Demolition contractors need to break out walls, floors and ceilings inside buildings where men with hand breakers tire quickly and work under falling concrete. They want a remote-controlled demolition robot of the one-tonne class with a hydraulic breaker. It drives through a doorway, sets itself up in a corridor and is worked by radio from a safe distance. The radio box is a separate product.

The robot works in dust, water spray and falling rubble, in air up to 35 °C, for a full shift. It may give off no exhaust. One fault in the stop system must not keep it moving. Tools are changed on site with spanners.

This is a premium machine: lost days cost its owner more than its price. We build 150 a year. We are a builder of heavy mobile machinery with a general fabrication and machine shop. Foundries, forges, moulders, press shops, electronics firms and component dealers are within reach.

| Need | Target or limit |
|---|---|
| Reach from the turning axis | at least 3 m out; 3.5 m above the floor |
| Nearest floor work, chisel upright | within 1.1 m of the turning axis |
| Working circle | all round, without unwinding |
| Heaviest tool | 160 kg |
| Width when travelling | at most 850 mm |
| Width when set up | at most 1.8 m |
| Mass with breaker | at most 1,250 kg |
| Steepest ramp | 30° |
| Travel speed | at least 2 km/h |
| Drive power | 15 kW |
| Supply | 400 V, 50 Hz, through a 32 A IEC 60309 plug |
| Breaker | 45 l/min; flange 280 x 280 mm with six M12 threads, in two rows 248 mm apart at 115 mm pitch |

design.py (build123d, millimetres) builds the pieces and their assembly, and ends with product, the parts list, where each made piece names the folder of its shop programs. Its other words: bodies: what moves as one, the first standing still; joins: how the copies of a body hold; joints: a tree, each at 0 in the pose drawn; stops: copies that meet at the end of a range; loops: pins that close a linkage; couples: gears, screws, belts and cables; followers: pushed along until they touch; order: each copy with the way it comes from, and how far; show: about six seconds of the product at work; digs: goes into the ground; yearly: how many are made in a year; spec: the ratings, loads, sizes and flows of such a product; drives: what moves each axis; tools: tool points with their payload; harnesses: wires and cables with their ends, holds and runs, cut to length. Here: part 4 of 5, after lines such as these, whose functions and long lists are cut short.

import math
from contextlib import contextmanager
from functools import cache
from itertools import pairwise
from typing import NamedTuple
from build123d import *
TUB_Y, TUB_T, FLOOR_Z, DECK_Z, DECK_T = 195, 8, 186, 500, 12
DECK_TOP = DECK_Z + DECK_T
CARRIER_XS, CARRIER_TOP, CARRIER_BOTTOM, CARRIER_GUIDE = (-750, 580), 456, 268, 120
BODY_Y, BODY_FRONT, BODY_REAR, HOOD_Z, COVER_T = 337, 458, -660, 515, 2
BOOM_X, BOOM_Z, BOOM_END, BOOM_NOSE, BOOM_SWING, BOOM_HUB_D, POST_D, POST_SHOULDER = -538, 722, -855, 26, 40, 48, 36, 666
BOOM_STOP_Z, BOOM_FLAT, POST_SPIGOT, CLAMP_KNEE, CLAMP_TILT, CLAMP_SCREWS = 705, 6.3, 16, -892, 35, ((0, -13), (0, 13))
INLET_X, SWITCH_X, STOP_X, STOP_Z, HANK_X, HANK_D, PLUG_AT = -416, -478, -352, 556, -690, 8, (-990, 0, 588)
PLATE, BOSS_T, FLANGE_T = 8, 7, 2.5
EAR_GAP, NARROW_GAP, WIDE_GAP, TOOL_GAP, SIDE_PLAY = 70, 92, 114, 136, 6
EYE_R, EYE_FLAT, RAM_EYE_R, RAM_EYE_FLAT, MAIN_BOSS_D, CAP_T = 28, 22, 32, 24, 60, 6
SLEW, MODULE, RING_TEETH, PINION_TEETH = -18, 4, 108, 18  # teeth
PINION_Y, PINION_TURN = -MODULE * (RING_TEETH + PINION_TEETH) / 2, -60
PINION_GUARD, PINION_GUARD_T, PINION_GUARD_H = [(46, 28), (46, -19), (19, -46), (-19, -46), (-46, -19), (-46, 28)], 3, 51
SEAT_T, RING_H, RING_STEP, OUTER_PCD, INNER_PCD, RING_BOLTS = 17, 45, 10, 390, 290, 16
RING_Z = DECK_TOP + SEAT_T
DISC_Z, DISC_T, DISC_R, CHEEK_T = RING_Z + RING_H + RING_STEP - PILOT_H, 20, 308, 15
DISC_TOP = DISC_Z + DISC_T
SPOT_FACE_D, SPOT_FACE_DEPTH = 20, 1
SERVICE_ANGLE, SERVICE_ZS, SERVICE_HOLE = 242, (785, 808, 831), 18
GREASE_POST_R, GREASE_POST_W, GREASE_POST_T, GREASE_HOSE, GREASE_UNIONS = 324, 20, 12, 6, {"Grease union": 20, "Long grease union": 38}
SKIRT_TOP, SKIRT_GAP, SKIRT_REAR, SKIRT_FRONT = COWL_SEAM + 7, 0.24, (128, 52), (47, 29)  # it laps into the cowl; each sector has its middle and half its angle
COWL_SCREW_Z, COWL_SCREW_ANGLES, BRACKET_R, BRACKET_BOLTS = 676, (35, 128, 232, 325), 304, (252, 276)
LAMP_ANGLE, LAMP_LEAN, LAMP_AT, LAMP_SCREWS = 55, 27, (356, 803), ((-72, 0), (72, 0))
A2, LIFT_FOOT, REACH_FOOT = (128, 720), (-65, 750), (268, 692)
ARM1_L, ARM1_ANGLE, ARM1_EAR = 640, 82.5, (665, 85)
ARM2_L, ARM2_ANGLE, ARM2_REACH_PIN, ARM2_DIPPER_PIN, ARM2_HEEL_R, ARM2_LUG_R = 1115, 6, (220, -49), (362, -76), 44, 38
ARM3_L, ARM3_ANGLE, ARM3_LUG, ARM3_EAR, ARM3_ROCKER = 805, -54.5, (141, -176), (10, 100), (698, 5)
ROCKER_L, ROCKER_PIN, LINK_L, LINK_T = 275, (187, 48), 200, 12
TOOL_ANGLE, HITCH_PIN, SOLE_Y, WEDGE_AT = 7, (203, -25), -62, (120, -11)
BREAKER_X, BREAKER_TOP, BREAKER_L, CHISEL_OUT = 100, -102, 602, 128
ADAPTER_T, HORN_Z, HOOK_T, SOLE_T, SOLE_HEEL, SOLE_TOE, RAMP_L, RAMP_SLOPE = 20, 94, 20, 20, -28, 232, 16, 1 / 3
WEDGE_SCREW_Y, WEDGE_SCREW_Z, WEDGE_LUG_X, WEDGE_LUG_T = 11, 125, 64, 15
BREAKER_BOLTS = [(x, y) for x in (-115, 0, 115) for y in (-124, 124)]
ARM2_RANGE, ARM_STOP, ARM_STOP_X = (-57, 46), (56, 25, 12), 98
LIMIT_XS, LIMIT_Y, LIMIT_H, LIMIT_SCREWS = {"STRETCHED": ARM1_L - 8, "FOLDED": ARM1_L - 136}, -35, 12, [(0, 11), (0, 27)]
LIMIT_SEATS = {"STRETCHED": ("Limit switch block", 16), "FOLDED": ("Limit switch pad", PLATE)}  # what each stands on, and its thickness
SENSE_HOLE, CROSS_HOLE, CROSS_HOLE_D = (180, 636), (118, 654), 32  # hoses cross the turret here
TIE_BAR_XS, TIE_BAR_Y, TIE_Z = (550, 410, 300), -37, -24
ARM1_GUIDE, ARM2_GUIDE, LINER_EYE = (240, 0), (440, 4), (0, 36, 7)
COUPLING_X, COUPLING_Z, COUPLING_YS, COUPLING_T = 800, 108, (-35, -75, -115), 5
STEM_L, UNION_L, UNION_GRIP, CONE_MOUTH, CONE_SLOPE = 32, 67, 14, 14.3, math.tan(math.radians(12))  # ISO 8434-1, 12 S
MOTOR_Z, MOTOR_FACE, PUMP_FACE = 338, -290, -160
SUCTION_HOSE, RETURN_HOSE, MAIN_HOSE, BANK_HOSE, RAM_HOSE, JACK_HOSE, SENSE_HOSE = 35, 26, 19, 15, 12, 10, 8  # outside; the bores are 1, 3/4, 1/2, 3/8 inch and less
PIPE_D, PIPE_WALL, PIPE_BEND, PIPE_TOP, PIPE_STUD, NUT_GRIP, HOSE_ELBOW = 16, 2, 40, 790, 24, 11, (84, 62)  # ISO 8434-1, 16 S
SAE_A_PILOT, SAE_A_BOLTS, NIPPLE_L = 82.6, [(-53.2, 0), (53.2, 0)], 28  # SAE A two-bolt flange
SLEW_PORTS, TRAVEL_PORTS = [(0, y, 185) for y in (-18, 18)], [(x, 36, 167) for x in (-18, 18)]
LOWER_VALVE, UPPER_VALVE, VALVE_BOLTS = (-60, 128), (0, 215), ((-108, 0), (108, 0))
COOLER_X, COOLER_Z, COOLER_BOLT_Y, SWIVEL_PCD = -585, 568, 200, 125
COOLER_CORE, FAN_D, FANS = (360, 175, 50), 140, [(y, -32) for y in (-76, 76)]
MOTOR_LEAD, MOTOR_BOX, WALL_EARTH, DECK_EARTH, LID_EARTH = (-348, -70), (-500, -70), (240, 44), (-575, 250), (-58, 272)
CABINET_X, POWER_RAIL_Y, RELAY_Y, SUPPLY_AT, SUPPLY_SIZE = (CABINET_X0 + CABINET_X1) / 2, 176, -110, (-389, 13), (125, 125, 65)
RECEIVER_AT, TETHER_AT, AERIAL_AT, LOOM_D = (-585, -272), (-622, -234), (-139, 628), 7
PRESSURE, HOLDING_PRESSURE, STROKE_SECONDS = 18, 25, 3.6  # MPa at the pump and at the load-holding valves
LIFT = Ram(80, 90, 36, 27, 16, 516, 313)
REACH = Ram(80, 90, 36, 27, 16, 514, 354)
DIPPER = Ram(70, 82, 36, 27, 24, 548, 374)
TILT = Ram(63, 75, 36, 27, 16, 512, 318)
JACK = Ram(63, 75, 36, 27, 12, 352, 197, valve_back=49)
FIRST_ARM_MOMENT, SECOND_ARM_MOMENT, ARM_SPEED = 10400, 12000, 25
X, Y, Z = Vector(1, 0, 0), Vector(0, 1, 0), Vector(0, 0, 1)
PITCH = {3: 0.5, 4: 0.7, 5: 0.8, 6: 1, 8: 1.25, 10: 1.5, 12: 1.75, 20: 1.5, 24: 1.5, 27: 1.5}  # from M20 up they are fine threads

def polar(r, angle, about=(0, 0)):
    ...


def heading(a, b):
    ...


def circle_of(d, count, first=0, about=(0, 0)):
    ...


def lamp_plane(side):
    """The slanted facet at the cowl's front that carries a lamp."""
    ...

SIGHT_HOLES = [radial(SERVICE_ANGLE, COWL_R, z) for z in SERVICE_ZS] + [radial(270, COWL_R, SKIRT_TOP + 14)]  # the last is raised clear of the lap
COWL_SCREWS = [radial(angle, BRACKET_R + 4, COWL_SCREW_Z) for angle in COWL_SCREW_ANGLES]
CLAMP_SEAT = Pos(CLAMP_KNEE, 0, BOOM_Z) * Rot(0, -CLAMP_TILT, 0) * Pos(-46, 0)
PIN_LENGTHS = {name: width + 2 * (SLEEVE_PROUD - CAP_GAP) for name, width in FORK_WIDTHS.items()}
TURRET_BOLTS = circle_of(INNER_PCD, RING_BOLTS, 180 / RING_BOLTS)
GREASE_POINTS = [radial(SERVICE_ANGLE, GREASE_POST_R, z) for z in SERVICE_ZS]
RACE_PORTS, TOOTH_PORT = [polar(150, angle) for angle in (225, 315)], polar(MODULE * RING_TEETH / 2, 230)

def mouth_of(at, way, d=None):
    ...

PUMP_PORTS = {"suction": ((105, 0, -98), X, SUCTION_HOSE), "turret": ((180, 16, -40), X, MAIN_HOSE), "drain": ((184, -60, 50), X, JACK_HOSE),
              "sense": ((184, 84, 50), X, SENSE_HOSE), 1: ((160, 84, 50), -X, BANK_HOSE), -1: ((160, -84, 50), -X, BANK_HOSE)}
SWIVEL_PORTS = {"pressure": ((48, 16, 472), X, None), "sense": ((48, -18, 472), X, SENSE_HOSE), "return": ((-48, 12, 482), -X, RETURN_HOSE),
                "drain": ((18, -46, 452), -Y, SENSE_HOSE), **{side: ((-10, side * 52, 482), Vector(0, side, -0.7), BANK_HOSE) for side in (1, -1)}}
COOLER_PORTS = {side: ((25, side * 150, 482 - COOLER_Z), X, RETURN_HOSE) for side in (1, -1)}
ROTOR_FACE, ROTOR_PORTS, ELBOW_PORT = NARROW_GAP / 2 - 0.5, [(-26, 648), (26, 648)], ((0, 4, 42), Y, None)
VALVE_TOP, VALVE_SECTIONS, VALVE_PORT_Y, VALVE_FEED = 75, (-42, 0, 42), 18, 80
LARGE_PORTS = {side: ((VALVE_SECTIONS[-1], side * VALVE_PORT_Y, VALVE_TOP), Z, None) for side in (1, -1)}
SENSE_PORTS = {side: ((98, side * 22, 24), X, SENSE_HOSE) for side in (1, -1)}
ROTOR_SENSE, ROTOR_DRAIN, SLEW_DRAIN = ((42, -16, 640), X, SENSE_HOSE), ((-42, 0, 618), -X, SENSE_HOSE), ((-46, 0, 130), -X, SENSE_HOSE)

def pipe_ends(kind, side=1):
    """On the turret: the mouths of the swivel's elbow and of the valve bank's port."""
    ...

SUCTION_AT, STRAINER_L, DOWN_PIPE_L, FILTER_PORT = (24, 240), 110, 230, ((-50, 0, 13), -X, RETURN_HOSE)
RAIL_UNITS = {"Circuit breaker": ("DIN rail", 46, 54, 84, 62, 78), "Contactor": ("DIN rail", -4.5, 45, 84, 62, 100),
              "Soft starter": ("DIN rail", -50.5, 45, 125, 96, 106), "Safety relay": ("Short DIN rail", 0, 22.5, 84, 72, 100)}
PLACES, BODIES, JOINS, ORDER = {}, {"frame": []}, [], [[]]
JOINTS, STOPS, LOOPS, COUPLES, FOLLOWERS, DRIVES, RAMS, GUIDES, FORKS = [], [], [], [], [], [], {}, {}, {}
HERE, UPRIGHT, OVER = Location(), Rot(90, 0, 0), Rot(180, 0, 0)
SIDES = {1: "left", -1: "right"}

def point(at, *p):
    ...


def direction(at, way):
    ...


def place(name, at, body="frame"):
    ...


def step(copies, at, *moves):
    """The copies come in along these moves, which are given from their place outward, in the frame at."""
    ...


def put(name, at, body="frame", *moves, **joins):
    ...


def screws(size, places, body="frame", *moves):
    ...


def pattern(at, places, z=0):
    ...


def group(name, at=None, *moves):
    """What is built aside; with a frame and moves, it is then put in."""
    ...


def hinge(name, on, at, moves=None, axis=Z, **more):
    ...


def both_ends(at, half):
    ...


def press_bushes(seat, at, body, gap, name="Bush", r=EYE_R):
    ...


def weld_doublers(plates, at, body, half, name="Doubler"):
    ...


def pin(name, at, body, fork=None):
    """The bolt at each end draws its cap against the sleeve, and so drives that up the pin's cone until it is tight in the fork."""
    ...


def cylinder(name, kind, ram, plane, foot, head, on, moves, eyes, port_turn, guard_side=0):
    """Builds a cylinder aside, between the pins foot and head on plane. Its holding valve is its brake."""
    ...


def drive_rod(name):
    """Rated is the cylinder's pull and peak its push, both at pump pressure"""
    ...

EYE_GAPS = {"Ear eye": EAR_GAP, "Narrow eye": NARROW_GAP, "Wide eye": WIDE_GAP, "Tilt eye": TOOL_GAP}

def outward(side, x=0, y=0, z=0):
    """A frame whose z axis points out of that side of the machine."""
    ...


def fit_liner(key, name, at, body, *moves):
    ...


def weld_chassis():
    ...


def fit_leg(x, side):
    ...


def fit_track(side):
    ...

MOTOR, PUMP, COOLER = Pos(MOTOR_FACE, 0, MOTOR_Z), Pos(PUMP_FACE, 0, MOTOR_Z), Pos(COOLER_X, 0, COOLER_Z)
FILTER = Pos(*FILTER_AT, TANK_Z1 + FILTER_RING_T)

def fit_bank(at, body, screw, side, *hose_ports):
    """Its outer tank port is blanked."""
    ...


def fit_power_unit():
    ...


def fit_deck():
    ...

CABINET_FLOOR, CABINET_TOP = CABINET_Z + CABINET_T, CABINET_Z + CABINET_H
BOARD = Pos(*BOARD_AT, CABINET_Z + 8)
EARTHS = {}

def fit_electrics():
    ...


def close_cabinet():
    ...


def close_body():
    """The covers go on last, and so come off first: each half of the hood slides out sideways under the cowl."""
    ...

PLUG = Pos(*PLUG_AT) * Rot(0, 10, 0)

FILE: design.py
def fit_boom():
    """The boom swings after the trailing cable."""
    foot = Pos(BOOM_X, 0, POST_SHOULDER + FLANGE_T)
    with group("boom", HERE, Z * 70):
        boom = put("Cable boom", Pos(BOOM_X, 0, BOOM_Z), "boom")
        hub = put("Boom hub", foot, "boom", Z * -60, weld=boom)
        put("Clamp plate", Pos(0, 22) * UPRIGHT, "boom", Y * -60, weld=boom)
        put("Bush", foot * OVER, "boom", Z * 60, press=hub)
        put("Boom end bush", Pos(BOOM_END, 0, BOOM_Z), "boom", X * -30, press=boom)
        put("Boom nose bush", Pos(BOOM_X + BOOM_NOSE, 0, BOOM_Z) * Rot(0, 0, 180), "boom", X * -30, press=boom)
    bolt, = screws("ISO4017 M10x12", [Pos(BOOM_X - BOOM_HUB_D / 2, 0, BOOM_STOP_Z) * Rot(0, -90, 0)], "boom")
    put("Cable clamp", CLAMP_SEAT, "boom", Z * 60)
    screws("ISO4762 M6x40", pattern(CLAMP_SEAT, CLAMP_SCREWS, 33), "boom")
    put("Mains plug", PLUG, "boom", Z * -100)
    hank = put("Control cable", Pos(HANK_X, 0, BOOM_Z + 30), "boom")
    stations = {"Long hank strap": Pos(HANK_X - 60, 0, BOOM_Z), "Hank strap": Pos(HANK_X + 60, 0, BOOM_Z)}
    straps = [place(name, at, "boom") for name, at in stations.items()]
    ORDER[-1].append({"put": straps, "in_place": "tied"})
    JOINS.extend([strap, other, "tie"] for strap in straps for other in (boom, hank))
    hinge("boom", "frame", foot * Pos(0, 0, 20), range=[-BOOM_SWING, BOOM_SWING], holds_by="hand")
    STOPS.extend({"joint": "boom", "at": way * BOOM_SWING, "between": [bolt, "Boom post-1"]} for way in SIDES)


TURRET = Rot(0, 0, SLEW)
ARM = TURRET * UPRIGHT
SLEW_MOTOR = TURRET * Rot(0, 0, PINION_TURN) * Pos(0, PINION_Y, DISC_TOP)
ELBOWS = {(side, x): TURRET * outward(side, x, ROTOR_FACE, z) for side in SIDES for x, z in ROTOR_PORTS}
UPPER_BANKS = {side: TURRET * Pos(UPPER_VALVE[0], side * UPPER_VALVE[1], DISC_TOP) for side in SIDES}


def fit_turret():
    step([place("Swivel stator", HERE), place("Swivel rotor", TURRET, "turret")], HERE, Z * 300)
    for x, y in circle_of(SWIVEL_PCD, 4, 45):
        screws("ISO4017 M8x20", [Pos(x, y, DECK_TOP + 12)], "frame", Z * 25, Vector(x, y))
    put("Hose elbow", Pos(mouth_of(*SWIVEL_PORTS["pressure"]).position) * Rot(0, 90, 0), "frame", Z * 12, X * 60, Y * -40, Z * -45, X * 400)
    races = [place("Slew ring outer", Pos(0, 0, RING_Z)), place("Slew ring inner", TURRET * Pos(0, 0, RING_Z), "turret")]
    step(races, HERE, Z * 300)
    screws("ISO4762 M12x45", pattern(HERE, circle_of(OUTER_PCD, RING_BOLTS), RING_Z + RING_H - 15))
    with group("turret frame", HERE, Z * 300):
        base = put("Turret disc", TURRET * Pos(0, 0, DISC_Z), "turret")
        FORKS["turret"] = [put("Turret cheek", ARM * Pos(0, 0, z), "turret", Y * 100, weld=base) for z in (NARROW_GAP / 2, -NARROW_GAP / 2 - CHEEK_T)]
        put("Grease post", TURRET * Rot(0, 0, SERVICE_ANGLE) * UPRIGHT, "turret", Y * 100, weld=base)
        under = SLEW_MOTOR * Pos(0, 0, -DISC_T - PINION_GUARD_H)
        guard = put("Pinion guard", under, "turret", Z * -80, weld=base)
        put("Pinion guard floor", under, "turret", Z * -40, weld=guard)
    screws("ISO4762 M12x35", pattern(TURRET, TURRET_BOLTS, DISC_TOP - SPOT_FACE_DEPTH), "turret")
    for side in SIDES:
        put("Grommet", TURRET * outward(side, CROSS_HOLE[0], NARROW_GAP / 2, CROSS_HOLE[1]), "turret", Z * 30)
    for at in ELBOWS.values():
        put("Elbow adapter", at, "turret", Z * 40, Y * 200)
    with group("slew drive", HERE, Z * 300):
        motor = [place("Slew motor", SLEW_MOTOR, "turret"), place("Slew motor shaft", SLEW_MOTOR, "slew pinion")]
        step(motor, HERE, Z * 100)
        pinion = put("Slew pinion", SLEW_MOTOR * Pos(0, 0, -65), "slew pinion", Z * -60)
        put("Pin cap", SLEW_MOTOR * Pos(0, 0, -65 - CAP_T), "slew pinion", Z * -40)
        screws("ISO4017 M10x25", [SLEW_MOTOR * Pos(0, 0, -65 - CAP_T) * OVER], "slew pinion")
    for x, y in SAE_A_BOLTS:
        screws("ISO4762 M12x35", [SLEW_MOTOR * Pos(x, y, 16)], "turret", Z * 38, X * math.copysign(20, x))
    for side, hose_ports in ((1, LARGE_PORTS.values()), (-1, [LARGE_PORTS[1]])):
        fit_bank(UPPER_BANKS[side], "turret", "ISO4762 M8x20", side, *hose_ports)
    for plane in GREASE_POINTS:
        put("Grease nipple", TURRET * plane.location, "turret", Z * 20)
        put("Grease union", TURRET * plane.location * OVER * Pos(0, 0, GREASE_POST_W), "turret", Z * 15)
    for at in pattern(TURRET, RACE_PORTS, RING_Z + RING_H + RING_STEP):
        put("Long grease union", at, "turret", Z * 150)
    put("Grease union", TURRET * Pos(*TOOTH_PORT, DISC_TOP), "turret", Z * 150)
    hinge("slew", "frame", Pos(0, 0, RING_Z + 27), "turret")
    hinge("slew pinion", "turret", SLEW_MOTOR)
    COUPLES.append({"follows": "slew pinion", "drive": "slew", "ratio": RING_TEETH / PINION_TEETH, "between": [pinion, races[0]]})
    DRIVES.append({"joint": "slew", "by": motor, "rated": 1800, "peak": 2200, "speed": 36, "brake": True})


def fit_pipes():
    """They go on when the arm's pins are in."""
    for kind in ("Feed", "Return"):
        for side in SIDES:
            a, b = pipe_ends(kind, side)
            nuts = [put("Pipe nut", TURRET * Pos(*p), "turret", Z * 30) for p in (a, b)]
            put(f"{kind} pipe", TURRET * Pos(*a) * Rot(0, 0, heading(a, b)), "turret", Z * 150, crimp=nuts)
    put("Hose elbow", UPPER_BANKS[-1] * Pos(mouth_of(*LARGE_PORTS[-1]).position) * Rot(0, 0, -5), "turret", Z * 150)

def fit_cowl():
    for angle in COWL_SCREW_ANGLES:
        at = TURRET * Rot(0, 0, angle)
        put("Cowl bracket", at * Pos(0, 10, 0) * UPRIGHT, "turret", Y * 200)
        screws("ISO4762 M8x20", pattern(at, [(r, 0) for r in BRACKET_BOLTS], DISC_TOP + PLATE), "turret")
    with group("cowl", TURRET, Z * 270, X * -900):
        shell = put("Cowl", TURRET, "turret")
        with group("skirt", TURRET, Z * -100):
            sectors = []
            for name, angle in (("Cowl skirt left", SKIRT_FRONT[0]), ("Cowl skirt", SKIRT_REAR[0]), ("Cowl skirt", -SKIRT_REAR[0]), ("Cowl skirt right", -SKIRT_FRONT[0])):
                sectors.append(put(name, TURRET * Rot(0, 0, angle), "turret", Vector(60, 60), weld=[shell, *sectors[-1:]]))
        for angle in COWL_SCREW_ANGLES:
            put("Cowl lug", TURRET * Rot(0, 0, angle) * Pos(0, 10, 0) * UPRIGHT, "turret", X * -80, Y * -200, weld=shell)
        for side in SIDES:
            facet = TURRET * lamp_plane(side).location
            put("Work lamp", facet * Pos(0, 0, -COVER_T), "turret", Z * -60)
            put("Lamp guard", facet, "turret", Z * 60)
            screws("ISO7380 M5x16", pattern(facet, LAMP_SCREWS, 4), "turret")
        for plane in SIGHT_HOLES:
            put("Service grommet", TURRET * plane.location * Pos(0, 0, -COVER_T), "turret", Z * 20)
    for plane in COWL_SCREWS:
        screws("ISO7380 M8x12", [TURRET * plane.location], "turret", Z * 70, Vector(0, 44, 38))


def on(link, p):
    """Where a link's point lies in the arm's plane."""
    return tuple((link * Pos(*p)).position)[:2]


def knee(a, reach_a, b, reach_b):
    """The point at these distances from a and b, to the left of a to b."""
    d = math.dist(a, b)
    return polar(reach_a, heading(a, b) + math.degrees(math.acos((reach_a ** 2 + d * d - reach_b ** 2) / (2 * reach_a * d))), a)


LINK1 = Pos(*A2) * Rot(0, 0, ARM1_ANGLE)
LINK2 = Pos(*on(LINK1, (ARM1_L, 0))) * Rot(0, 0, ARM2_ANGLE)
LINK3 = Pos(*on(LINK2, (ARM2_L, 0))) * Rot(0, 0, ARM3_ANGLE)
HITCH = Pos(*on(LINK3, (ARM3_L, 0))) * Rot(0, 0, TOOL_ANGLE)
KNEE = knee(on(LINK3, ARM3_ROCKER), ROCKER_L, on(HITCH, HITCH_PIN), LINK_L)
ROCKER = Pos(*on(LINK3, ARM3_ROCKER)) * Rot(0, 0, heading(on(LINK3, ARM3_ROCKER), KNEE))
TOOL_LINK = Pos(*KNEE) * Rot(0, 0, heading(KNEE, on(HITCH, HITCH_PIN)))
BREAKER = ARM * HITCH * Pos(BREAKER_X, BREAKER_TOP) * Rot(-90, 0, 0)
LIMIT_PADS = {name: ARM * LINK1 * Pos(x, LIMIT_Y - LIMIT_SEATS[name][1]) * UPRIGHT for name, x in LIMIT_XS.items()}
LIMIT_SWITCHES = [("STRETCHED", 1), ("STRETCHED", -1), ("FOLDED", 1)]
ARM2_EDGE = heading((0, 0), ARM2_REACH_PIN) + math.degrees(math.asin((ARM2_HEEL_R - ARM2_LUG_R) / math.hypot(*ARM2_REACH_PIN)))
FOLDED_EDGE = Pos(ARM1_L, 0) * Rot(0, 0, ARM2_ANGLE - ARM1_ANGLE + ARM2_RANGE[0] + ARM2_EDGE) * Pos(0, -ARM2_HEEL_R)
COUPLINGS = [(1, y) for y in COUPLING_YS] + [(-1, COUPLING_YS[0])]


def weld_arm(body, at, gap, walls, bosses, doublers, guide=None):
    """A box of two sides and its walls, with cross tubes for bushes, doublers round the pin holes and hose guides."""
    cheek = f"{body.capitalize()} side"
    left = put(cheek, at * Pos(0, 0, -gap / 2 - PLATE), body)
    between = [put(name, at * Pos(0, y, -gap / 2), body, weld=left) for name, y in walls]
    seats = [at * Pos(*p) * Rot(0, 0, nipple_at - 180) for _, p, _, nipple_at in bosses]
    tubes = [put(name, seat, body, weld=left) for (name, *_), seat in zip(bosses, seats)]
    right = put(cheek, at * Pos(0, 0, gap / 2), body, weld=between + tubes)
    FORKS[body] = [right, left]
    for name, p in doublers:
        weld_doublers(FORKS[body], at * Pos(*p), body, gap / 2 + PLATE, name)
    hoops = [face * Plane.YZ.location * Pos(0, 0, -7) for face in both_ends(at * Pos(*guide), gap / 2 + PLATE)] if guide else []
    for hoop, plate in zip(hoops, (right, left)):
        put("Hose guide", hoop, body, Y * 100, weld=plate)
    if body == "first arm":
        for plate, z in ((right, gap / 2 + PLATE), (left, -gap / 2 - PLATE - ARM_STOP[2])):
            put("Arm stop", at * FOLDED_EDGE * Pos(ARM_STOP_X, 0, z), body, Z * z, weld=plate)
        for name, pad in LIMIT_PADS.items():
            put(LIMIT_SEATS[name][0], pad, body, Z * 60, weld=[left, right])
        for x in TIE_BAR_XS:
            put("Tie bar", at * Pos(x, TIE_BAR_Y) * UPRIGHT, body, Z * 60, weld=[left, right])
    if body == "second arm":
        for way, plate in ((1, right), (-1, left)):
            put("Coupling bracket", at * Pos(COUPLING_X - COUPLING_T * (way < 0), 0) * Rot(0, -90 * way, 0), body, X * 100, weld=plate)
    for tube, seat, (_, _, bush, _) in zip(tubes, seats, bosses):
        press_bushes(tube, seat, body, gap + 2 * PLATE + SIDE_PLAY, bush)
    for hoop, side in zip(hoops, (-1, 1)):
        fit_liner((body, side), "Arm hose liner", hoop, body, Z * 30, Y * 100)


def fit_arm():
    first, second, third, tool, rocker, link = (ARM * frame for frame in (LINK1, LINK2, LINK3, HITCH, ROCKER, TOOL_LINK))
    hinge("first arm", "turret", first, range=[-58, 49])
    # The reach cylinder stands on the turret, so the second arm's angle depends on two strokes. Its limit switches shut both valves
    # before it folds onto its stops or nears a dead centre. The stretched end has no stop, and so has two switches, of which either shuts them.
    # The other three ranges end where their pistons do.
    hinge("second arm", "first arm", second, range=list(ARM2_RANGE), after={"first arm": 22})
    STOPS.append({"joint": "second arm", "at": ARM2_RANGE[0], "between": ["Second arm side-2", "Arm stop-1"]})
    hinge("third arm", "second arm", third, range=[-43.7, 69.1])
    hinge("tool", "third arm", tool, range=[-69.5, 72.3])
    hinge("rocker", "third arm", rocker)
    hinge("tool link", "rocker", link)
    LOOPS.append({"between": ["tool link", "tool"], "at": point(tool, *HITCH_PIN), "axis": direction(ARM, Z)})

    with group("first arm", first, X * 300):
        weld_arm("first arm", first, EAR_GAP, [("First arm wall", y) for y in (-31, 31)], [("First arm boss", (x, 0), "Main bush", way) for x, way in ((0, 120), (ARM1_L, 0))],
                 [("Doubler", ARM1_EAR)], ARM1_GUIDE)
        for at in (LIMIT_PADS[name] * Rot(0, 0, 90 + 90 * side) for name, side in LIMIT_SWITCHES):
            put("Limit switch", at, "first arm", Z * 60)
            screws("ISO7380 M5x20", pattern(at, LIMIT_SCREWS, LIMIT_H), "first arm")
    pin("Narrow main pin", ARM * Pos(*A2), "turret")
    cylinder("lift", "Lift", LIFT, ARM, LIFT_FOOT, on(LINK1, ARM1_EAR), "turret", "first arm", ("Narrow eye", "Ear eye"), 0)
    step(["@lift cylinder"], ARM, Vector(-300, 200))
    pin("Narrow pin", ARM * Pos(*LIFT_FOOT), "turret")
    pin("Ear pin", first * Pos(*ARM1_EAR), "first arm")
    cylinder("reach", "Reach", REACH, ARM, REACH_FOOT, on(LINK2, ARM2_REACH_PIN), "turret", "second arm", ("Narrow eye", "Narrow eye"), 0, -1)
    step(["@reach cylinder"], ARM, Vector(300, 80))
    pin("Narrow pin", ARM * Pos(*REACH_FOOT), "turret")

    with group("second arm", second, X * 300):
        weld_arm("second arm", second, NARROW_GAP, [("Second arm top", 0), ("Second arm bottom", 0)], [("Second arm boss", (ARM2_L, 0), "Main bush", 60)],
                 [("Main doubler", (0, 0)), ("Doubler", ARM2_REACH_PIN), ("Doubler", ARM2_DIPPER_PIN)], ARM2_GUIDE)
        for way, y in COUPLINGS:
            at = second * Pos(COUPLING_X, y, way * COUPLING_Z) * Rot(0, 90, 0)
            put("Quick coupling", at, "second arm", Z * 40)
            put("Bulkhead nut", at * OVER * Pos(0, 0, COUPLING_T), "second arm", Z * 40)
            put("Hose union", at * OVER * Pos(0, 0, STEM_L - UNION_GRIP), "second arm", Z * 40)
    pin("Narrow main pin", second, "second arm")
    pin("Narrow pin", second * Pos(*ARM2_REACH_PIN), "second arm")

    with group("third arm", second, X * 300):
        weld_arm("third arm", third, WIDE_GAP, [("Third arm top", 0), ("Third arm bottom", 0)],
                 [("Third arm boss", (ARM3_L, 0), "Main bush", 45), ("Rocker boss", ARM3_ROCKER, "Bush", 90)],
                 [("Main doubler", (0, 0)), ("Doubler", ARM3_LUG), ("Doubler", ARM3_EAR)])
    pin("Wide main pin", third, "third arm")
    cylinder("dipper", "Dipper", DIPPER, ARM, on(LINK2, ARM2_DIPPER_PIN), on(LINK3, ARM3_LUG), "second arm", "third arm", ("Narrow eye", "Wide eye"), 0, -1)
    step(["@dipper cylinder"], second, Y * -150)
    pin("Narrow pin", second * Pos(*ARM2_DIPPER_PIN), "second arm")
    pin("Wide pin", third * Pos(*ARM3_LUG), "third arm")

    cylinder("tilt", "Tilt", TILT, ARM, on(LINK3, ARM3_EAR), on(ROCKER, ROCKER_PIN), "third arm", "rocker", ("Wide eye", "Tilt eye"), 180, 1)
    step(["@tilt cylinder"], third, Y * 200)
    pin("Wide pin", third * Pos(*ARM3_EAR), "third arm")
    cheek_zs = TOOL_GAP / 2, -TOOL_GAP / 2 - LINK_T
    FORKS["rocker"] = [put("Rocker", rocker * Pos(0, 0, z), "rocker", Z * z) for z in cheek_zs]
    with group("tool link", rocker, X * 100):
        web = put("Link web", link, "tool link")
        ends = [link, link * Pos(LINK_L, 0) * Rot(0, 0, 180)]
        for eye, end in [(put("Link eye", end, "tool link", X * -50, weld=web), end) for end in ends]:
            press_bushes(eye, end, "tool link", TOOL_GAP)
    for hole in ((0, 0), ROCKER_PIN, (ROCKER_L, 0)):
        pin("Link pin", rocker * Pos(*hole), "rocker")
    with group("hitch", tool, Y * -150):
        sole = put("Hitch sole", tool * Pos(0, SOLE_Y) * UPRIGHT, "tool")
        FORKS["tool"] = [put("Hitch cheek", tool * Pos(0, 0, z), "tool", Y * 100, weld=sole) for z in cheek_zs]
    pin("Link main pin", tool, "tool")
    pin("Link pin", tool * Pos(*HITCH_PIN), "tool")

    with group("breaker", tool, X * -20, Y * -160):
        with group("adapter", BREAKER, Z * 100):
            base = put("Adapter plate", BREAKER, "tool")
            for way in SIDES:
                horn = put("Adapter horn", tool * Pos(0, 0, way * HORN_Z - LINK_T * (way < 0)), "tool", Y * 100, weld=base)
                put("Adapter hook", tool * Pos(0, 0, way * HORN_Z - HOOK_T * (way < 0)), "tool", Y * 100, weld=base)
                put("Wedge lug", tool * Pos(WEDGE_LUG_X + WEDGE_LUG_T / 2, 0) * Rot(0, -90 * way, 0), "tool", Y * 100, weld=[base, horn])
        hammer = [place("Breaker", BREAKER, "tool"), place("Chisel", BREAKER * Pos(0, 0, -BREAKER_L), "chisel")]
        step(hammer, BREAKER, Z * -100)
        screws("ISO4762 M12x45", pattern(BREAKER, BREAKER_BOLTS, ADAPTER_T), "tool")
    put("Hitch wedge", tool * Pos(*WEDGE_AT) * UPRIGHT, "tool", X * 10, Y * -300)
    for way in SIDES:
        head = tool * Pos(WEDGE_LUG_X, WEDGE_AT[1] - WEDGE_SCREW_Y, way * WEDGE_SCREW_Z) * Rot(0, -90, 0)
        put("Wedge nut", head * OVER * Pos(0, 0, WEDGE_LUG_T), "tool", Y * -60)
        screws("ISO4017 M12x55", [head], "tool", Z * 58)
    JOINTS.append({"name": "chisel", "type": "slide", "on": "tool", "moves": "chisel", "at": point(BREAKER, 0, 0, 50 - BREAKER_L), "axis": direction(BREAKER, -Z), "range": [-30, 0],
                   "holds_by": "load"})  # the work pushes it in, and the breaker's piston strikes it out
    for name, ram, moment, more in (("first arm", "lift", FIRST_ARM_MOMENT, {}), ("second arm", "reach", SECOND_ARM_MOMENT, {"with": "first arm"})):
        held = round(moment * HOLDING_PRESSURE / PRESSURE, -2)  # the peak is what the load-holding valve holds, not what the pump lifts
        DRIVES.append({"joint": name, "by": RAMS[ram][3], "rated": moment, "peak": held, "speed": ARM_SPEED, "brake": True, **more})
    drive_rod("dipper")
    drive_rod("tilt")


def assemble():
    weld_chassis()
    for side in SIDES:
        fit_track(side)
    for x in CARRIER_XS:
        for side in SIDES:
            fit_leg(x, side)
    fit_power_unit()
    fit_deck()
    fit_electrics()
    fit_turret()
    fit_boom()
    close_cabinet()
    fit_arm()
    fit_pipes()
    fit_cowl()
    close_body()


assemble()


# Wiring and hoses

VALVE_BUS = ["LOWER_VALVES", "GND", "CANH", "CANL"]
SOCKETS = {"J1": ("Supply", (-36, 54), ["+24V", "+24V", "GND", "GND"]), "J2": ("Stop", (-14, 56), ["STOP_A1", "STOP_A2", "STOP_B1", "STOP_B2"]),
           "J3": ("Contactor", (4, 56), ["SAFE", "COIL", "CHECK1", "CHECK2"]), "J4": ("Starter", (24, 56), ["SAFE", "GND", "RUN", "MOTOR_AMPS"]),
           "J5": ("Lower valves", (42, 34), VALVE_BUS), "J6": ("Turret", (42, 13), ["UPPER_VALVES", *VALVE_BUS[1:], "+24V_AUX", "LAMP"]),
           "J7": ("Fans", (42, -4), ["+24V_FAN", "FAN", "+24V_FAN", "FAN"]),
           "J8": ("Receiver", (42, -26), ["GND", "CANL", "CANH", "+24V_CTL", "STOP_A2", "STOP_B2", "STOP_A3", "STOP_B3"]),
           "J9": ("Oil sensor", (42, -42), ["OIL_TEMP", "OIL_LEVEL", "GND", None]), "J12": ("Filter", (42, -55), ["FILTER", "GND"]),
           "J11": ("Safety relay", (-10, 29), ["+24V_CTL", "GND", "STOP_A1", "STOP_A3", "CHECK1", "UPPER_FUSED", "LOWER_FUSED",
                                               "+24V_CTL", "SAFE", "STOP_B1", "STOP_B3", "CHECK2", "UPPER_VALVES", "LOWER_VALVES"])}
HARNESSES = []

# Free lengths from end or hold to the next, run by run
LENGTHS = {"Suction hose": [176], "Drain hose": [155], "Pressure hose": [180], "Return hose": [495], "Filter hose": [855], "Feed hose": [185],
           "Tank hose": [200], "Travel A hose": [420], "Travel B hose": [465], "Rear leg hoses": [590, 242, 375, 247, 375],
           "Front leg hoses": [573, 188, 375, 194, 375], "Slew A hose": [320], "Slew B hose": [345], "Lift A hose": [470], "Lift B hose": [480],
           "Reach A hose": [710], "Reach B hose": [710], "Tilt A hose": [540, 700], "Tilt B hose": [500, 705],
           "Arm left hoses": [835, 470, 382, 450, 375, 1190, 290], "Arm right hoses": [835, 470, 300, 490, 315, 440, 290], "Breaker feed hose": [1330],
           "Breaker return hose": [1330], "Mains": [139, 591, 20, 145, 180], "Switched mains": [285], "Starter feed": [105], "Supply wires": [155],
           "Stop wires": [570], "Contactor wires": [375], "Starter wires": [315], "Lower valves cable": [145, 355], "Valve link cable": [285],
           "Slip ring cable": [155, 375], "Fans cable": [163, 140], "Receiver cable": [153, 76], "Turret cable": [315], "Lamp cable": [195],
           "Swivel sense hose": [375], "Lower sense hose": [295], "Pump sense hose": [285], "Upper sense hose": [505], "Rotor sense hose": [315],
           "Contactor feed": [105], "Limit switch cable": [79, 150, 115, 480, 85, 88], "Swivel drain hose": [170], "Travel drain hose": [625],
           "Slew drain hose": [285], "Motor cable": [160, 26, 215, 225, 230], "Earth strap": [130], "Supply feed": [50], "Safety relay wires": [160],
           "Oil sensor cable": [155, 800], "Filter switch cable": [175, 845], "Tooth grease hose": [215], "Rear race grease hose": [285],
           "Front race grease hose": [430], "Supply earth": [57], "Lid earth": [200], "Tether cable": [235], "Aerial cable": [190]}


def end(on, frame, at, out, by="fitting", **more):
    return {"on": on, "by": by, "at": point(frame, *at), "out": direction(frame, out), **more}


def port(on, frame, at, way, d=None):
    return end(on, frame, Vector(at) + way.normalized() * NIPPLE_L, way)


def tie(on, frame, at, along):
    return {"tie": on, "at": point(frame, *at), "along": direction(frame, along)}


def via(frame, *points):
    return [point(frame, *p) for p in points]


def harness(name, after, ends, runs, holds=None, **strands):
    """Each run names its ends and holds, with the fitter's points between them."""
    plain = " ".join(word for word in name.split() if word.lower() not in SIDES.values())
    lengths, laid = iter(LENGTHS.get(name) or LENGTHS[plain[0].upper() + plain[1:]]), []
    for run in runs:
        run = run if isinstance(run, dict) else {"via": run}
        stops = [item for stop in run["via"][:-1] for item in ([stop, next(lengths, 0)] if isinstance(stop, str) else [stop])]
        laid.append({**run, "via": stops + run["via"][-1:]})
    HARNESSES.append({"name": name, "after": after, "ends": ends, "holds": holds or {}, "runs": laid, **strands})


def hose_between(a, b, d):
    return {"kind": "black hydraulic hose", "d": d, "from": a, "to": b}


def hose(name, after, d, a, b, *points):
    harness(name + " hose", after, {"a": a, "b": b}, [["a", *points, "b"]], cables=[hose_between("a", "b", d)])


def hose_bundle(name, after, holds, trunk, *hoses):
    """Hoses (d, first end, points to the first hold, points from the last hold, last end) that share a sleeve."""
    first, last = list(holds)[0], list(holds)[-1]
    ends, runs = {}, [{"via": [first, *trunk, last], "cover": "sleeve"}] * (first != last)
    for k, (_, a, before, beyond, b) in enumerate(hoses):
        ends |= {f"a{k}": a, f"b{k}": b}
        runs += [[f"a{k}", *before, first], [last, *beyond, f"b{k}"]]
    harness(name + " hoses", after, ends, runs, holds, cables=[hose_between(f"a{k}", f"b{k}", h[0]) for k, h in enumerate(hoses)])


def bank_port(bank, x, y=0):
    return port(f"Valve bank-{bank}", PLACES["Valve bank"][bank - 1], (x, y * VALVE_PORT_Y, VALVE_TOP), Z)


def sense_port(bank, side):
    return port(f"Valve bank-{bank}", PLACES["Valve bank"][bank - 1], *SENSE_PORTS[side])


def stub(name, k):
    ram, axis, valve, _ = RAMS[name]
    return end(valve, axis, ram.stubs[k], -Z)


def tank_port(name, k):
    return end(f"{name}-{k}", PLACES[name][k - 1], (0, 0, 30), Z)


def hose_elbow(k):
    return end(f"Hose elbow-{k}", PLACES["Hose elbow"][k - 1], (HOSE_ELBOW[1], 0, HOSE_ELBOW[0]), X)


# Oil: tank, pump, the two lower banks (tracks, legs) and, through the swivel, the two upper ones (slew, arm, and the tool in both directions).
# All four return to the swivel's stator, and from there through cooler and filter; only the case drains go straight to the tank.
# Each bank's shuttle passes the highest load pressure on: right upper, left upper, swivel, right lower, left lower, pump.
def lay_chassis_hoses():
    pump, swivel, cooler = ({key: port(on, frame, *p) for key, p in ports.items()} for on, frame, ports in
                            (("Piston pump-1", PUMP, PUMP_PORTS), ("Swivel stator-1", HERE, SWIVEL_PORTS), ("Oil cooler-1", COOLER, COOLER_PORTS)))
    travel, rear, front = VALVE_SECTIONS
    hose("Suction", "@power unit", SUCTION_HOSE, pump["suction"], tank_port("Suction adapter", 1))
    hose("Drain", "@power unit", JACK_HOSE, pump["drain"], tank_port("Port adapter", 3))
    hose("Swivel drain", "Swivel stator-1", SENSE_HOSE, swivel["drain"], tank_port("Port adapter", 4), [60, -126, 444])
    hose("Pressure", "Hose elbow-1", MAIN_HOSE, pump["turret"], hose_elbow(1))
    hose("Swivel sense", "Swivel stator-1", SENSE_HOSE, swivel["sense"], sense_port(2, -1), [128, -55, 435], [135, -92, 380], [135, -125, 270])
    hose("Lower sense", "@power unit", SENSE_HOSE, sense_port(2, 1), sense_port(1, -1), [140, 0, 210])
    hose("Pump sense", "@power unit", SENSE_HOSE, sense_port(1, 1), pump["sense"], [135, 120, 270], [120, 90, 350])
    hose("Return", "Swivel stator-1", RETURN_HOSE, swivel["return"], cooler[1], [-300, 90, 484])
    hose("Filter", "Oil cooler-1", RETURN_HOSE, cooler[-1], port("Return filter-1", FILTER, *FILTER_PORT), [-372, -120, 482], [-100, -135, 480], [40, -130, 480])
    for bank, (side, name) in enumerate(SIDES.items(), 1):
        def along(*points):
            return [[x, side * y, z] for x, y, z in points]

        title = name.capitalize()
        hose(f"{title} feed", "@power unit", BANK_HOSE, pump[side], bank_port(bank, -VALVE_FEED), *along((-108, 106, 368)))
        hose(f"{title} tank", "Swivel stator-1", BANK_HOSE, bank_port(bank, VALVE_FEED, -side), swivel[side], *along((4, 116, 395)))
        hose(f"{title} travel drain", "@power unit", SENSE_HOSE, end(f"Travel motor-{bank}", PLACES["Travel motor"][bank - 1], (-side * 45, 0, 170), X * -side),
             tank_port("Port adapter", bank), *along((-200, 175, 254), (20, 176, 262), (88, 150, 330)))
        for k, (y, lane, z) in enumerate(((1, 172, 338), (-1, 150, 348))):
            motor = end(f"Travel motor-{bank}", PLACES["Travel motor"][bank - 1], TRAVEL_PORTS[::side][k], Y)
            hose(f"{title} travel {'AB'[k]}", "@power unit", RAM_HOSE, bank_port(bank, travel, y * side), motor,
                 *along((-160, 128 + 26 * y, z), (-290, lane, z), (-390, lane, z)))
        for x, place_name, section, way in zip(CARRIER_XS, ("rear", "front"), (rear, front), (-1, 1)):
            leg = f"{place_name} {name} leg"
            hose_bundle(leg.capitalize(), "@power unit", {"wall": GUIDES[leg, "wall"], "carrier": GUIDES[leg, "carrier"]},
                        along((x - 330 * way, 172, 400), (x - 130 * way, 172, 335), (x - 40 * way, 166, 316)),
                        *((JACK_HOSE, bank_port(bank, section, y * side), along((section + 25 * way, 140 + 12 * y, 395)), along((x, 55, 375), (x, 120, 420)), stub(leg, k))
                          for k, y in enumerate((1, -1))))


def lay_arm_hoses():
    second, third = ARM * LINK2, ARM * LINK3
    back, middle, ahead = VALVE_SECTIONS
    after = "Hose elbow-2"
    unions = [end(f"Hose union-{k}", at, (0, 0, UNION_L), Z) for k, at in enumerate(PLACES["Hose union"], 1)]
    couplings = [end(f"Quick coupling-{k}", at, (0, 0, 150), Z) for k, at in enumerate(PLACES["Quick coupling"], 1)]
    greasers = [end(f"{name}-{k}", at, (0, 0, length), Z) for name, length in GREASE_UNIONS.items() for k, at in enumerate(PLACES[name], 1)]
    for name, a, b, points in (("Tooth", 0, 3, []), ("Rear race", 1, 4, [(-108, -140, 770)]), ("Front race", 2, 5, [(-70, -150, 830), (10, -135, 790), (60, -125, 725)])):
        hose(f"{name} grease", after, GREASE_HOSE, greasers[a], greasers[b], *via(TURRET, *points))
    x, z = SENSE_HOLE
    for name, a, b, points in (("Upper", sense_port(4, 1), sense_port(3, 1), ((x + 8, -110, z - 6), (x + 8, 0, z - 6), (x + 12, 140, z - 6))),
                               ("Rotor", sense_port(3, -1), port("Swivel rotor-1", TURRET, *ROTOR_SENSE), ((x - 6, 130, z), (x - 8, 54, z + 5), (x - 45, -6, z + 8)))):
        harness(f"{name} sense hose", "Valve bank-4", {"a": a, "b": b}, [{"via": ["a", *via(TURRET, *points), "b"], "cover": "spiral"}], cables=[hose_between("a", "b", SENSE_HOSE)])
    hose("Slew drain", "Valve bank-4", SENSE_HOSE, port("Slew motor-1", SLEW_MOTOR, *SLEW_DRAIN), port("Swivel rotor-1", TURRET, *ROTOR_DRAIN), *via(TURRET, (-240, -5, 680)))
    for k, y in enumerate((1, -1)):
        hose(f"Slew {'AB'[k]}", after, RAM_HOSE, bank_port(4, back, y), port("Slew motor-1", SLEW_MOTOR, SLEW_PORTS[1 - k], Z), *via(TURRET, (-150, -152 + 18 * y, 855)))
        hose(f"Lift {'AB'[k]}", after, RAM_HOSE, bank_port(3, back, y), stub("lift", k), *via(TURRET, (-90 - 10 * y, 150, 815 + 10 * y), (-45, 75, 900)))
        hose(f"Reach {'AB'[k]}", after, RAM_HOSE, bank_port(3, middle, y), stub("reach", k), *via(TURRET, (90, 200 + 18 * y, 800), (230, 130, 760), (300, 80, 850)))
        loop = second * Pos(COUPLING_X, COUPLING_YS[k + 1], COUPLING_Z)
        harness(f"Tilt {'AB'[k]} hose", after, {"a": couplings[k + 1], "b": stub("tilt", 1 - k)},
                [["a", *via(loop, (225, -75, 14 - 14 * k), (110, -165, 24 - 14 * k), (5, -75, 36 - 14 * k)), "tie", *via(loop, (300, 20, 36)), "b"]],
                {"tie": tie(f"Quick coupling-{k + 2}", loop, (64, 0, 21), X)}, cables=[hose_between("a", "b", RAM_HOSE)])
    feeds = {1: [(RAM_HOSE, bank_port(3, ahead, 1), stub("dipper", 0)), (RAM_HOSE, bank_port(3, ahead, -1), stub("dipper", 1)), (MAIN_HOSE, bank_port(4, ahead, 1), unions[3])],
             -1: [(RAM_HOSE, bank_port(4, middle, 1), unions[1]), (RAM_HOSE, bank_port(4, middle, -1), unions[2]), (MAIN_HOSE, hose_elbow(2), unions[0])]}
    x, z = CROSS_HOLE
    across = (107, -208, 835), (205, -220, 843), (255, -225, 770), (218, -200, 690), (153, -145, 657), (x, -62, z), (x, 62, z), (125, 145, 740)
    for side, name in SIDES.items():
        holds = {"lower": GUIDES["first arm", side], "upper": GUIDES["second arm", side]}
        hose_bundle(f"Arm {name}", after, holds, via(second, (60, -165, -side * 100), (220, -45, -side * 104)),
                    *((d, a, via(TURRET, *(across if b is unions[3] else [(70, side * 170, 800) if d == RAM_HOSE else (225, side * 160, 790)]), (150, side * 92, 860)), [], b) for d, a, b in feeds[side]))
    hose("Breaker feed", after, MAIN_HOSE, couplings[0], end("Breaker-1", BREAKER, (10, -160, -95), Z), *via(third, (60, 30, 125), (400, 105, 135), (720, 95, 160)))
    hose("Breaker return", after, MAIN_HOSE, couplings[3], end("Breaker-1", BREAKER, (10, 160, -95), Z), *via(third, (60, -70, -125), (380, -110, -135), (720, 20, -160)))


# Rails: 400 V 31 A from the plug through the main switch to the 32 A circuit breaker, and from that to the fused power supply and to contactor and soft starter (motor);
# 24 V 13 A from the supply to the board, fused at 4 A (lower valves), 4 A (upper valves), 7.5 A (fans), 2 A (lamps, limit switches) and 2 A (logic, safety relay, receiver).
# Stop: the safety relay (J11) watches two channels, each through the button (J2) and the receiver (J8), and the contactor's mirror contact (J3).
# Its three 6 A contacts feed the lower and the upper valves, with 2.5 A each, and the contactor's coil and the soft starter's controls (SAFE).
# Earth: mains lead, motor, power supply, both lids and the deck each have a stud of their own on the welded cabinet.
# Motor and its thermistor: soft starter, run by J4. Contactor coil: Q1 on J3. Valve banks: CAN on J5, and on J6 through the slip ring. Brakes: released by oil pressure.
# Lamps: Q2 on J6. Fans: Q3 on J7. Oil sensor: J9. Filter switch: J12.
# Limit switches of the second arm: two channels each to the safety inputs of the left upper bank, which cut the coils of its lift and reach spools.
PHASES = {"L1": "brown", "L2": "black", "L3": "grey"}
CORE_COLOURS = ("brown", "blue", "white", "black", "grey", "pink", "violet", "orange")
EARTH_WIRE = "6 mm2 green-yellow flex 600 V"


def board_socket(ref):
    return {"board": "Controller board-1", "ref": ref, "fitted_in_place": True, "keyed": "marker sleeve"}


def terminals(unit, way, y=0, z=40, pitch=12):
    length, shoulder = RAIL_UNITS[unit][3:5]
    return end(f"{unit}-1", PLACES[unit][0], (way * (length / 2 if z < shoulder else 26), y, z), X * way, "ferrule", row=direction(PLACES[unit][0], Y), pitch=pitch)


def supply_terminals(way, x, z, pitch=12):
    return end("Power supply-1", PLACES["Power supply"][0], (x, way * SUPPLY_SIZE[1] / 2, z), Y * way, "ferrule", row=[-1, 0, 0], pitch=pitch)


def switch_terminals(way):
    return end("Main switch-1", PLACES["Main switch"][0], (-4, way * 28, -36), Y * way, "ferrule", row=[1, 0, 0], pitch=12)


def earth(name, out, **more):
    stud, at = EARTHS[name]
    return end(stud, at, (0, 0, 4), out, "ring M6", row=direction(at, Z), **more)


def phases(a, b, suffix="", amps=28, count=3):
    return [[net + suffix, f"{a}.{k}", f"{b}.{k}", f"6 mm2 {colour} flex silicone 600 V", amps] for k, (net, colour) in enumerate(list(PHASES.items())[:count], 1)]


def cable(a, b, nets, mm2, amps):
    cores = [[net, str(k + 1), str(k + 1), CORE_COLOURS[k], 0.05 if "CAN" in net else amps] for k, net in enumerate(nets)]
    return {"kind": f"{len(nets)}x{mm2} {'twisted pair ' * ('CANH' in nets)}cable", "d": 4.5 + 0.5 * len(nets), "from": a, "to": b, "cores": cores}


def lead(name, after, a, b, nets, amps, *points):
    harness(name + " cable", after, {"a": a, "b": b}, [["a", *points, "b"]], cables=[cable("a", "b", nets, 0.75 if amps > 1 else 0.34, amps)])


def loom_cable(name, ref, gland, far, amps, *points):
    """From a socket of the board, through a gland of its own."""
    _, (x, y), nets = SOCKETS[ref]
    at = PLACES["Loom gland"][gland - 1]
    over = [(a + b) / 2 for a, b in zip(point(BOARD, x, y, 56), point(at, 0, 0, -64))]
    harness(name + " cable", "Swivel stator-1", {"a": board_socket(ref), "b": far}, [["a", over, "gland", *points, "b"]],
            {"gland": {"by": f"Loom gland-{gland}", "at": point(at, 0, 0, 8), "along": direction(at, Z)}},
            cables=[cable("a", "b", [net for net in nets if net], 0.75 if amps > 1 else 0.34, amps) | {"d": LOOM_D}])

def lay_power_wiring():
    after = "Controller board-1"
    cores = [[net, str(k), str(k), colour, 28 * (net != "PE")] for k, (net, colour) in enumerate((PHASES | {"PE": "green-yellow"}).items(), 1)]
    harness("Mains", "Mains plug-1",
            {"plug": end("Mains plug-1", PLUG, (0, 0, 0), Z, "mould", drawn="Mains plug-1"), "strip": {"by": "strip", "at": [INLET_X, 0, CABINET_TOP - 10], "along": [0, 0, -1]},
             "switch": switch_terminals(-1) | {"fitted_in_place": True}, "pe": earth("mains", -Y, fitted_in_place=True)},
            [["plug", "clamp", [BOOM_END, 0, BOOM_Z + 15], [BOOM_X, 0, BOOM_Z + 15], [-442, 0, 714], "gland", "strip"], ["strip", [-422, -34, 597], [-452, -66, 596], "switch"],
             ["strip", [-428, 28, 596], [-452, 46, 594], [-466, 36, 556], [-480, 44, 532], "pe"]],
            {"clamp": {"by": "Cable clamp-1", "at": point(CLAMP_SEAT, 0, 0, 15), "along": direction(CLAMP_SEAT, X)},
             "gland": {"by": "Cable gland-2", "at": [INLET_X, 0, CABINET_TOP + 10], "along": [0, 0, -1]}},
            cables=[{"kind": "4x6 yellow PUR cable 600 V", "d": 15, "from": "plug", "to": "strip", "cores": cores}],
            wires=phases("strip", "switch") + [["PE", "strip.4", "pe.1", EARTH_WIRE]])
    # The motor goes in with its cable on; the free end is pushed up through the gland from the belly hatch.
    motor_cores = [[net + "_MOTOR" * (net != "PE"), *rest] for net, *rest in cores] + [[f"PTC{k}", str(4 + k), str(4 + k), "white 0.5 mm2", 0.01] for k in (1, 2)]
    harness("Motor cable", after,
            {"motor": end("Electric motor-1", Pos(*MOTOR_BOX, MOTOR_Z), (38, -16, 112), X, "lead"), "strip": {"by": "strip", "at": [*MOTOR_LEAD, 556], "along": [0, 0, 1]},
             "starter": terminals("Soft starter", -1, z=66) | {"fitted_in_place": True}, "ptc": terminals("Soft starter", -1, -14, 88, 6) | {"fitted_in_place": True},
             "pe": earth("motor", Y - X, fitted_in_place=True)},
            [["motor", "gland", "strip"], ["strip", [-352, -35, 600], [-364, 45, 597], "starter"], ["strip", [-344, -35, 610], "ptc"],
             ["strip", [-376, -70, 588], [-424, -72, 566], [-400, -82, 532], "pe"]],
            {"gland": {"by": "Cable gland-1", "at": [*MOTOR_LEAD, CABINET_FLOOR + 8], "along": [0, 0, 1]}},
            cables=[{"kind": "4x6 + 2x0.5 PUR cable 600 V", "d": 15, "from": "motor", "to": "strip", "cores": motor_cores}],
            wires=phases("strip", "starter", "_MOTOR") + [["PE", "strip.4", "pe.1", EARTH_WIRE]] + [[f"PTC{k}", f"strip.{4 + k}", f"ptc.{k}", "0.5 mm2 white 600 V", 0.01] for k in (1, 2)])
    straps = [("Earth strap", earth("wall", Y), earth("deck", Y), [[-548, 300, 540]]), ("Supply earth", supply_terminals(1, -44, 12), earth("supply", X), []),
              ("Left lid earth", earth("left", -X), earth("left lid", X), [[-462, 284, 552], [-420, 280, 590]]),
              ("Right lid earth", earth("right", -Y), earth("right lid", Y), [[-355, -256, 552], [-358, -212, 595]])]
    for name, a, b, points in straps:
        harness(name, after, {"a": a, "b": b}, [["a", *points, "b"]], wires=[["PE", "a.1", "b.1", EARTH_WIRE]])
    harness("Switched mains", after, {"a": switch_terminals(1), "b": terminals("Circuit breaker", 1)},
            [["a", [-472, 130, 610], [-464, 215, 610], [-463, 252, 586], "b"]], wires=phases("a", "b", "_ON"))
    harness("Contactor feed", after, {"a": terminals("Circuit breaker", -1), "b": terminals("Contactor", -1)}, [["a", [-438, 98, 562], "b"]], wires=phases("a", "b", "_FUSED"))
    harness("Supply feed", after, {"a": terminals("Contactor", -1, z=56), "b": supply_terminals(1, -22, 56)}, [["a", "b"]], wires=phases("a", "b", "_FUSED", amps=1, count=2))
    harness("Starter feed", after, {"a": terminals("Contactor", 1), "b": terminals("Soft starter", 1, z=66)}, [["a", [-394, 268, 576], "b"]], wires=phases("a", "b", "_RUN"))
    relay = PLACES["Safety relay"][0]
    tiers = {str(k + 1): point(relay, -42, 5 * (k % 4) - 7.5, 28 + 12 * (k // 4)) for k in range(len(SOCKETS["J11"][2]))}
    for ref, far, size, amps, points in (
            ("J1", supply_terminals(-1, -40, 40, 8), "AWG16", 6.5, [[-460, -85, 572], [-476, -120, 596]]),
            ("J2", end("Stop button-1", PLACES["Stop button"][0], (0, 0, -36), -Z, "ferrule", row=[1, 0, 0], pitch=5), "AWG20", 0.05,
             [[-334, 240, 560], [-333, 110, 600], [-333, -70, 612], [-380, -130, 612], [-430, -144, 608]]),
            ("J3", terminals("Contactor", -1, -6, 84, 8), "AWG20", 0.3, [[-396, 70, 608], [-390, -50, 606], [-383, -115, 606], [-415, -140, 594]]),
            ("J4", terminals("Soft starter", -1, 9, 88, 6), "AWG20", 0.1, [[-376, 0, 610], [-368, -105, 596], [-392, -138, 582]]),
            ("J11", terminals("Safety relay", -1, z=44) | {"pins": tiers}, "AWG20", 0.3, [[-494, -130, 572], [-478, -165, 596]])):
        name, _, nets = SOCKETS[ref]
        harness(name + " wires", after, {"a": board_socket(ref), "b": far}, [{"via": ["b", *points, "a"], "cover": "ties"}],
                wires=[[net, f"a.{k}", f"b.{k}", f"{size} {'white' if net == 'GND' else 'blue'} 600 V", 2.5 if net.startswith(("LOWER", "UPPER")) else amps] for k, net in enumerate(nets, 1)])


def lay_loom():
    def bank_socket(bank, way, y, by, **more):
        return end(f"Valve bank-{bank}", PLACES["Valve bank"][bank - 1], (98 * way, y, 48), X * way, by, **more)

    turret_nets = SOCKETS["J6"][2]
    loom_cable("Lower valves", "J5", 1, bank_socket(2, -1, -16, "M12 power 4", keyed="pins"), 2.5, [-330, -142, 430], [-285, -135, 280])
    lead("Valve link", "@power unit", bank_socket(2, -1, 16, "M12 4", keyed="sockets"), bank_socket(1, -1, -16, "M12 4"), VALVE_BUS, 1.3, [-245, -60, 222], [-245, 60, 222])
    loom_cable("Slip ring", "J6", 2, end("Swivel stator-1", HERE, (-50, 0, 451), -X, "M12 power 6"), 2.5, [-345, -126, 448], [-170, -30, 450])
    loom_cable("Oil sensor", "J9", 3, end("Oil sensor-1", PLACES["Oil sensor"][0], (0, 13.5, 10), Y, "M12 4"), 0.01, [-330, -168, 452], [60, -150, 458], [150, -40, 482], [175, 60, 484])
    loom_cable("Filter switch", "J12", 4, end("Return filter-1", FILTER, (*polar(46, 115), 17), Vector(*polar(1, 115)), "lead"), 0.01,
               [-300, -176, 466], [60, -160, 470], [200, -30, 468], [290, 15, 484])
    loom_cable("Fans", "J7", 5, end("Oil cooler-1", COOLER, (-31, -COOLER_CORE[0] / 2, 60), -Y, "lead"), 2.9, [-590, -222, 620])
    loom_cable("Receiver", "J8", 6, end("Radio receiver-1", PLACES["Radio receiver"][0], (-12, 33, 44), Y, "M12 8", exit=[1, 0, 0]), 0.3)
    receiver = PLACES["Radio receiver"][0]
    lead("Tether", "Oil cooler-1", end("Tether socket-1", PLACES["Tether socket"][0], (0, 0, -DECK_T - 7), -Z, "lead"), end("Radio receiver-1", receiver, (0, -14, 80), Z, "M12 4", fitted_in_place=True),
         ["+24V_CTL", *VALVE_BUS[1:]], 0.2, [-624, -250, 630], [-606, -272, 676])
    harness("Aerial cable", "Oil cooler-1", {"a": end("Radio receiver-1", receiver, (4, 20, 80), Z, "SMA"), "b": end("Aerial-1", PLACES["Aerial"][0], (0, 0, -9), -Z, "SMA", exit=[0, -1, 0])},
            [["a", [-596, -236, 660], [-636, -200, 650], "b"]], cables=[{"kind": "coax RG316", "d": 2.5, "from": "a", "to": "b"}])
    first = ARM * LINK1
    switches = {f"{name}_{SIDES[side].upper()}": end(f"Limit switch-{k}", LIMIT_PADS[name], (-13, -8 * side, 6), -X, "lead") for k, (name, side) in enumerate(LIMIT_SWITCHES, 1)}
    harness("Limit switch cable", "Hitch wedge-1", switches | {"b": bank_socket(3, 1, -16, "M12 12")},
            [["STRETCHED_LEFT", "upper", "middle", "lower", *via(TURRET, (185, 88, 800), (215, 150, 700)), "b"], ["STRETCHED_RIGHT", "upper"], ["FOLDED_LEFT", "middle"]],
            {name: tie(f"Tie bar-{k}", first, (x, TIE_BAR_Y - 6, TIE_Z), X) for k, (name, x) in enumerate(zip(("upper", "middle", "lower"), TIE_BAR_XS), 1)},
            cables=[{"kind": "4x0.14 robot cable", "d": 3.8, "from": name, "to": "b",
                     "cores": [[net, str(core), str(4 * k + core), CORE_COLOURS[core - 1], 0.02] for core, net in enumerate(("+24V_AUX", "GND", f"{name}_A", f"{name}_B"), 1)]}
                    for k, name in enumerate(switches)])
    for k, (side, name) in enumerate(SIDES.items(), 1):
        lead(f"Turret {name}", "Hitch wedge-1", end("Swivel rotor-1", TURRET, (-42, side * 16, 640), -X, "lead"),
             bank_socket(k + 2, -1, -side * 16, "M12 power 6", exit=direction(TURRET, Y * -side)), turret_nets, 1.3, *via(TURRET, (-160, side * 25, 650), (-172, side * 70, 650), (-135, side * 120, 650)))
        lead(f"Lamp {name}", "@cowl", bank_socket(k + 2, 1, side * 16, "M12 4"), end(f"Work lamp-{k}", PLACES["Work lamp"][k - 1], (0, -24, -23), -Y, "lead"), turret_nets[4:], 0.8,
             *via(TURRET, (205, side * 255, 670)))


lay_chassis_hoses()
lay_arm_hoses()
lay_power_wiring()
lay_loom()


def thread(male, d, a, b, pitch=None):
    return {"male": male, "d": d, "pitch": pitch or PITCH[d], "from": list(a), "to": list(b)}


def tapped(d, places, z0, z1, pitch=None, male=False, plane=Plane.XY):
    return [thread(male, d, *(point(plane.location, *p, z) for z in (z0, z1)), pitch) for p in places]


def stud(d, z0, z1, pitch=None):
    return tapped(d, [(0, 0)], z0, z1, pitch, True)


def socket(d, z0, z1, pitch=None):
    return tapped(d, [(0, 0)], z0, z1, pitch)


def pipe_studs(*ports):
    return [t for p in ports for t in tapped(PIPE_STUD, [(0, 0)], -NUT_GRIP - 3, 0, male=True, plane=Plane(mouth_of(*p)))]


def made(material, finish, *names):
    return {name: {"folder": name.lower().replace(" ", "_"), "material": material, "finish": finish} for name in names}


def bought(what, finish, material, grams=None, threads=None):
    return {"bought": what, "finish": finish, "material": material, **({"grams": grams} if grams else {}), **({"threads": threads} if threads else {})}


YELLOW, GREY, BLACK, ZINC, RUBBER = "#f2bd0e paint", "#2e3236 paint", "black paint", "zinc steel", "black rubber"
S355, S235, SHEET, STEEL = "structural steel S355", "mild steel S235", "steel DC01", "steel"
KINDS = {"Lift": LIFT, "Reach": REACH, "Dipper": DIPPER, "Tilt": TILT, "Jack": JACK}
BORES = {ram.bore: ram for ram in KINDS.values()}
TRAVEL_DRIVE = "hydraulic travel motor with planetary gearbox and parking brake, 700 Nm"
SLEW_RING = "four-point ball slewing bearing 440 x 260 x 55 with lip seals and two grease ports, 108 teeth of module 4"
SLEW_DRIVE = "disc-valve orbital hydraulic motor 160 cm3 on taper roller bearings for 20 kN, with spring brake and crossover valves, SAE A"
SWIVEL = "hydraulic rotary union, 4 ways, with a 6-way slip ring"
MAIN_MOTOR = "induction motor 400 V 15 kW 2900 rpm, IEC 132, on foot rails, with thermistor"
MAIN_PUMP = "load-sensing axial piston pump 19 cm3, 18 MPa, with power limiter, SAE A"
HAMMER = "hydraulic breaker 250 J, 45 l/min, with a 50 mm chisel"
ISOLATOR = "main switch 400 V 40 A, 3 poles, with its handle"

PIECES = {
    **made(SHEET, YELLOW, "Hood left", "Hood right", "Cowl", "Cowl skirt", "Cowl skirt left", "Cowl skirt right"),
    **made(SHEET, GREY, "Rear panel", "Cabinet", "Cabinet end left", "Cabinet end right", "Cabinet top", "Cabinet lid"),
    **made(SHEET, "#55595e paint", "Cooler grille", "Intake grille"),
    **made(S355, YELLOW, "Leg back", "Leg cheek", "Leg belly", "Foot", "Turret disc", "Turret cheek", "First arm side", "First arm wall", "First arm boss",
           "Second arm side", "Second arm top", "Second arm bottom", "Second arm boss", "Third arm side", "Third arm top", "Third arm bottom", "Third arm boss",
           "Rocker boss", "Rocker", "Link web", "Link eye", "Doubler", "Main doubler", "Arm stop"),
    **made(S235, YELLOW, "Leg guard", "Guard hinge", "Hose guide", "Cowl lug", "Limit switch pad", "Limit switch block", "Tie bar", "Pinion guard", "Pinion guard floor", "Grease post"),
    **made(S355, GREY, "Tub side", "Tub floor", "Belly hatch", "Deck ledge", "Rear sill", "Front sill", "Carrier outer plate", "Carrier inner plate", "Carrier top", "Carrier bottom",
           "Leg boss", "Anchor boss", "Deck", "Ring seat", "Beam back", "Beam cheek", "Beam stub", "Beam bulkhead", "Idler guide", "Idler hub", "Idler wheel"),
    **made(S235, GREY, "Deck rail left", "Deck rail right", "Beam hatch", "Hood rib", "Cowl bracket", "Boom post",
           "Tank shell", "Tank side", "Tank baffle", "Tank top", "Tank foot", "Tank neck", "Tank port", "Filter ring"),
    **made(S355, BLACK, "Hitch cheek", "Hitch sole", "Adapter plate", "Adapter horn", "Adapter hook", "Wedge lug", *EYE_GAPS, "Port boss", "Guard saddle", "Rod guard",
           *(f"{kind} barrel" for kind in KINDS), *(f"End cap {bore}" for bore in BORES), "Jack cap"),
    **made(S235, BLACK, "Lamp guard", "Cable boom", "Boom hub", "Clamp plate", "Coupling bracket"),
    **made(S355, ZINC, "Idler fork arm", "Idler fork back"),
    **made(S235, ZINC, "Feed pipe", "Return pipe"),
    **made(S355, "chrome", *(f"{kind} rod" for kind in KINDS)),
    **made("ductile iron", "blackened steel", *(f"{name} {bore}" for name in ("Gland", "Piston") for bore in BORES)),
    **made("alloy steel 42CrMo4", "blackened steel", *PIN_LENGTHS, "Narrow main pin", "Wide main pin", "Link main pin", "Slew pinion", "Hitch wedge", "Track roller",
           "Wheel axle", "Idler axle"),
    **made("steel C45", "blackened steel", "Expander sleeve", "Main expander sleeve"),
    **made("wear steel 450 HB", BLACK, "Sprocket"),
    **made("free-cutting steel 11SMnPb30", ZINC, "Pin cap", "Main pin cap", "Flush cap"),
    **made("phosphor bronze", "bronze", "Bush", "Main bush"),
    **made("FR4", "green plastic", "Controller board"),
    "Rubber track": bought("rubber track 180 x 72 x 33 with steel cords and cores", RUBBER, "rubber NR", 26000),
    "Rib pad": bought("rubber edge profile 8 x 12 for 4 mm plate, 88 mm", RUBBER, "rubber EPDM"),
    "Foot pad": bought("rubber buffer pad 152 x 136 x 18 with a steel insert", RUBBER, "rubber NR", 700),
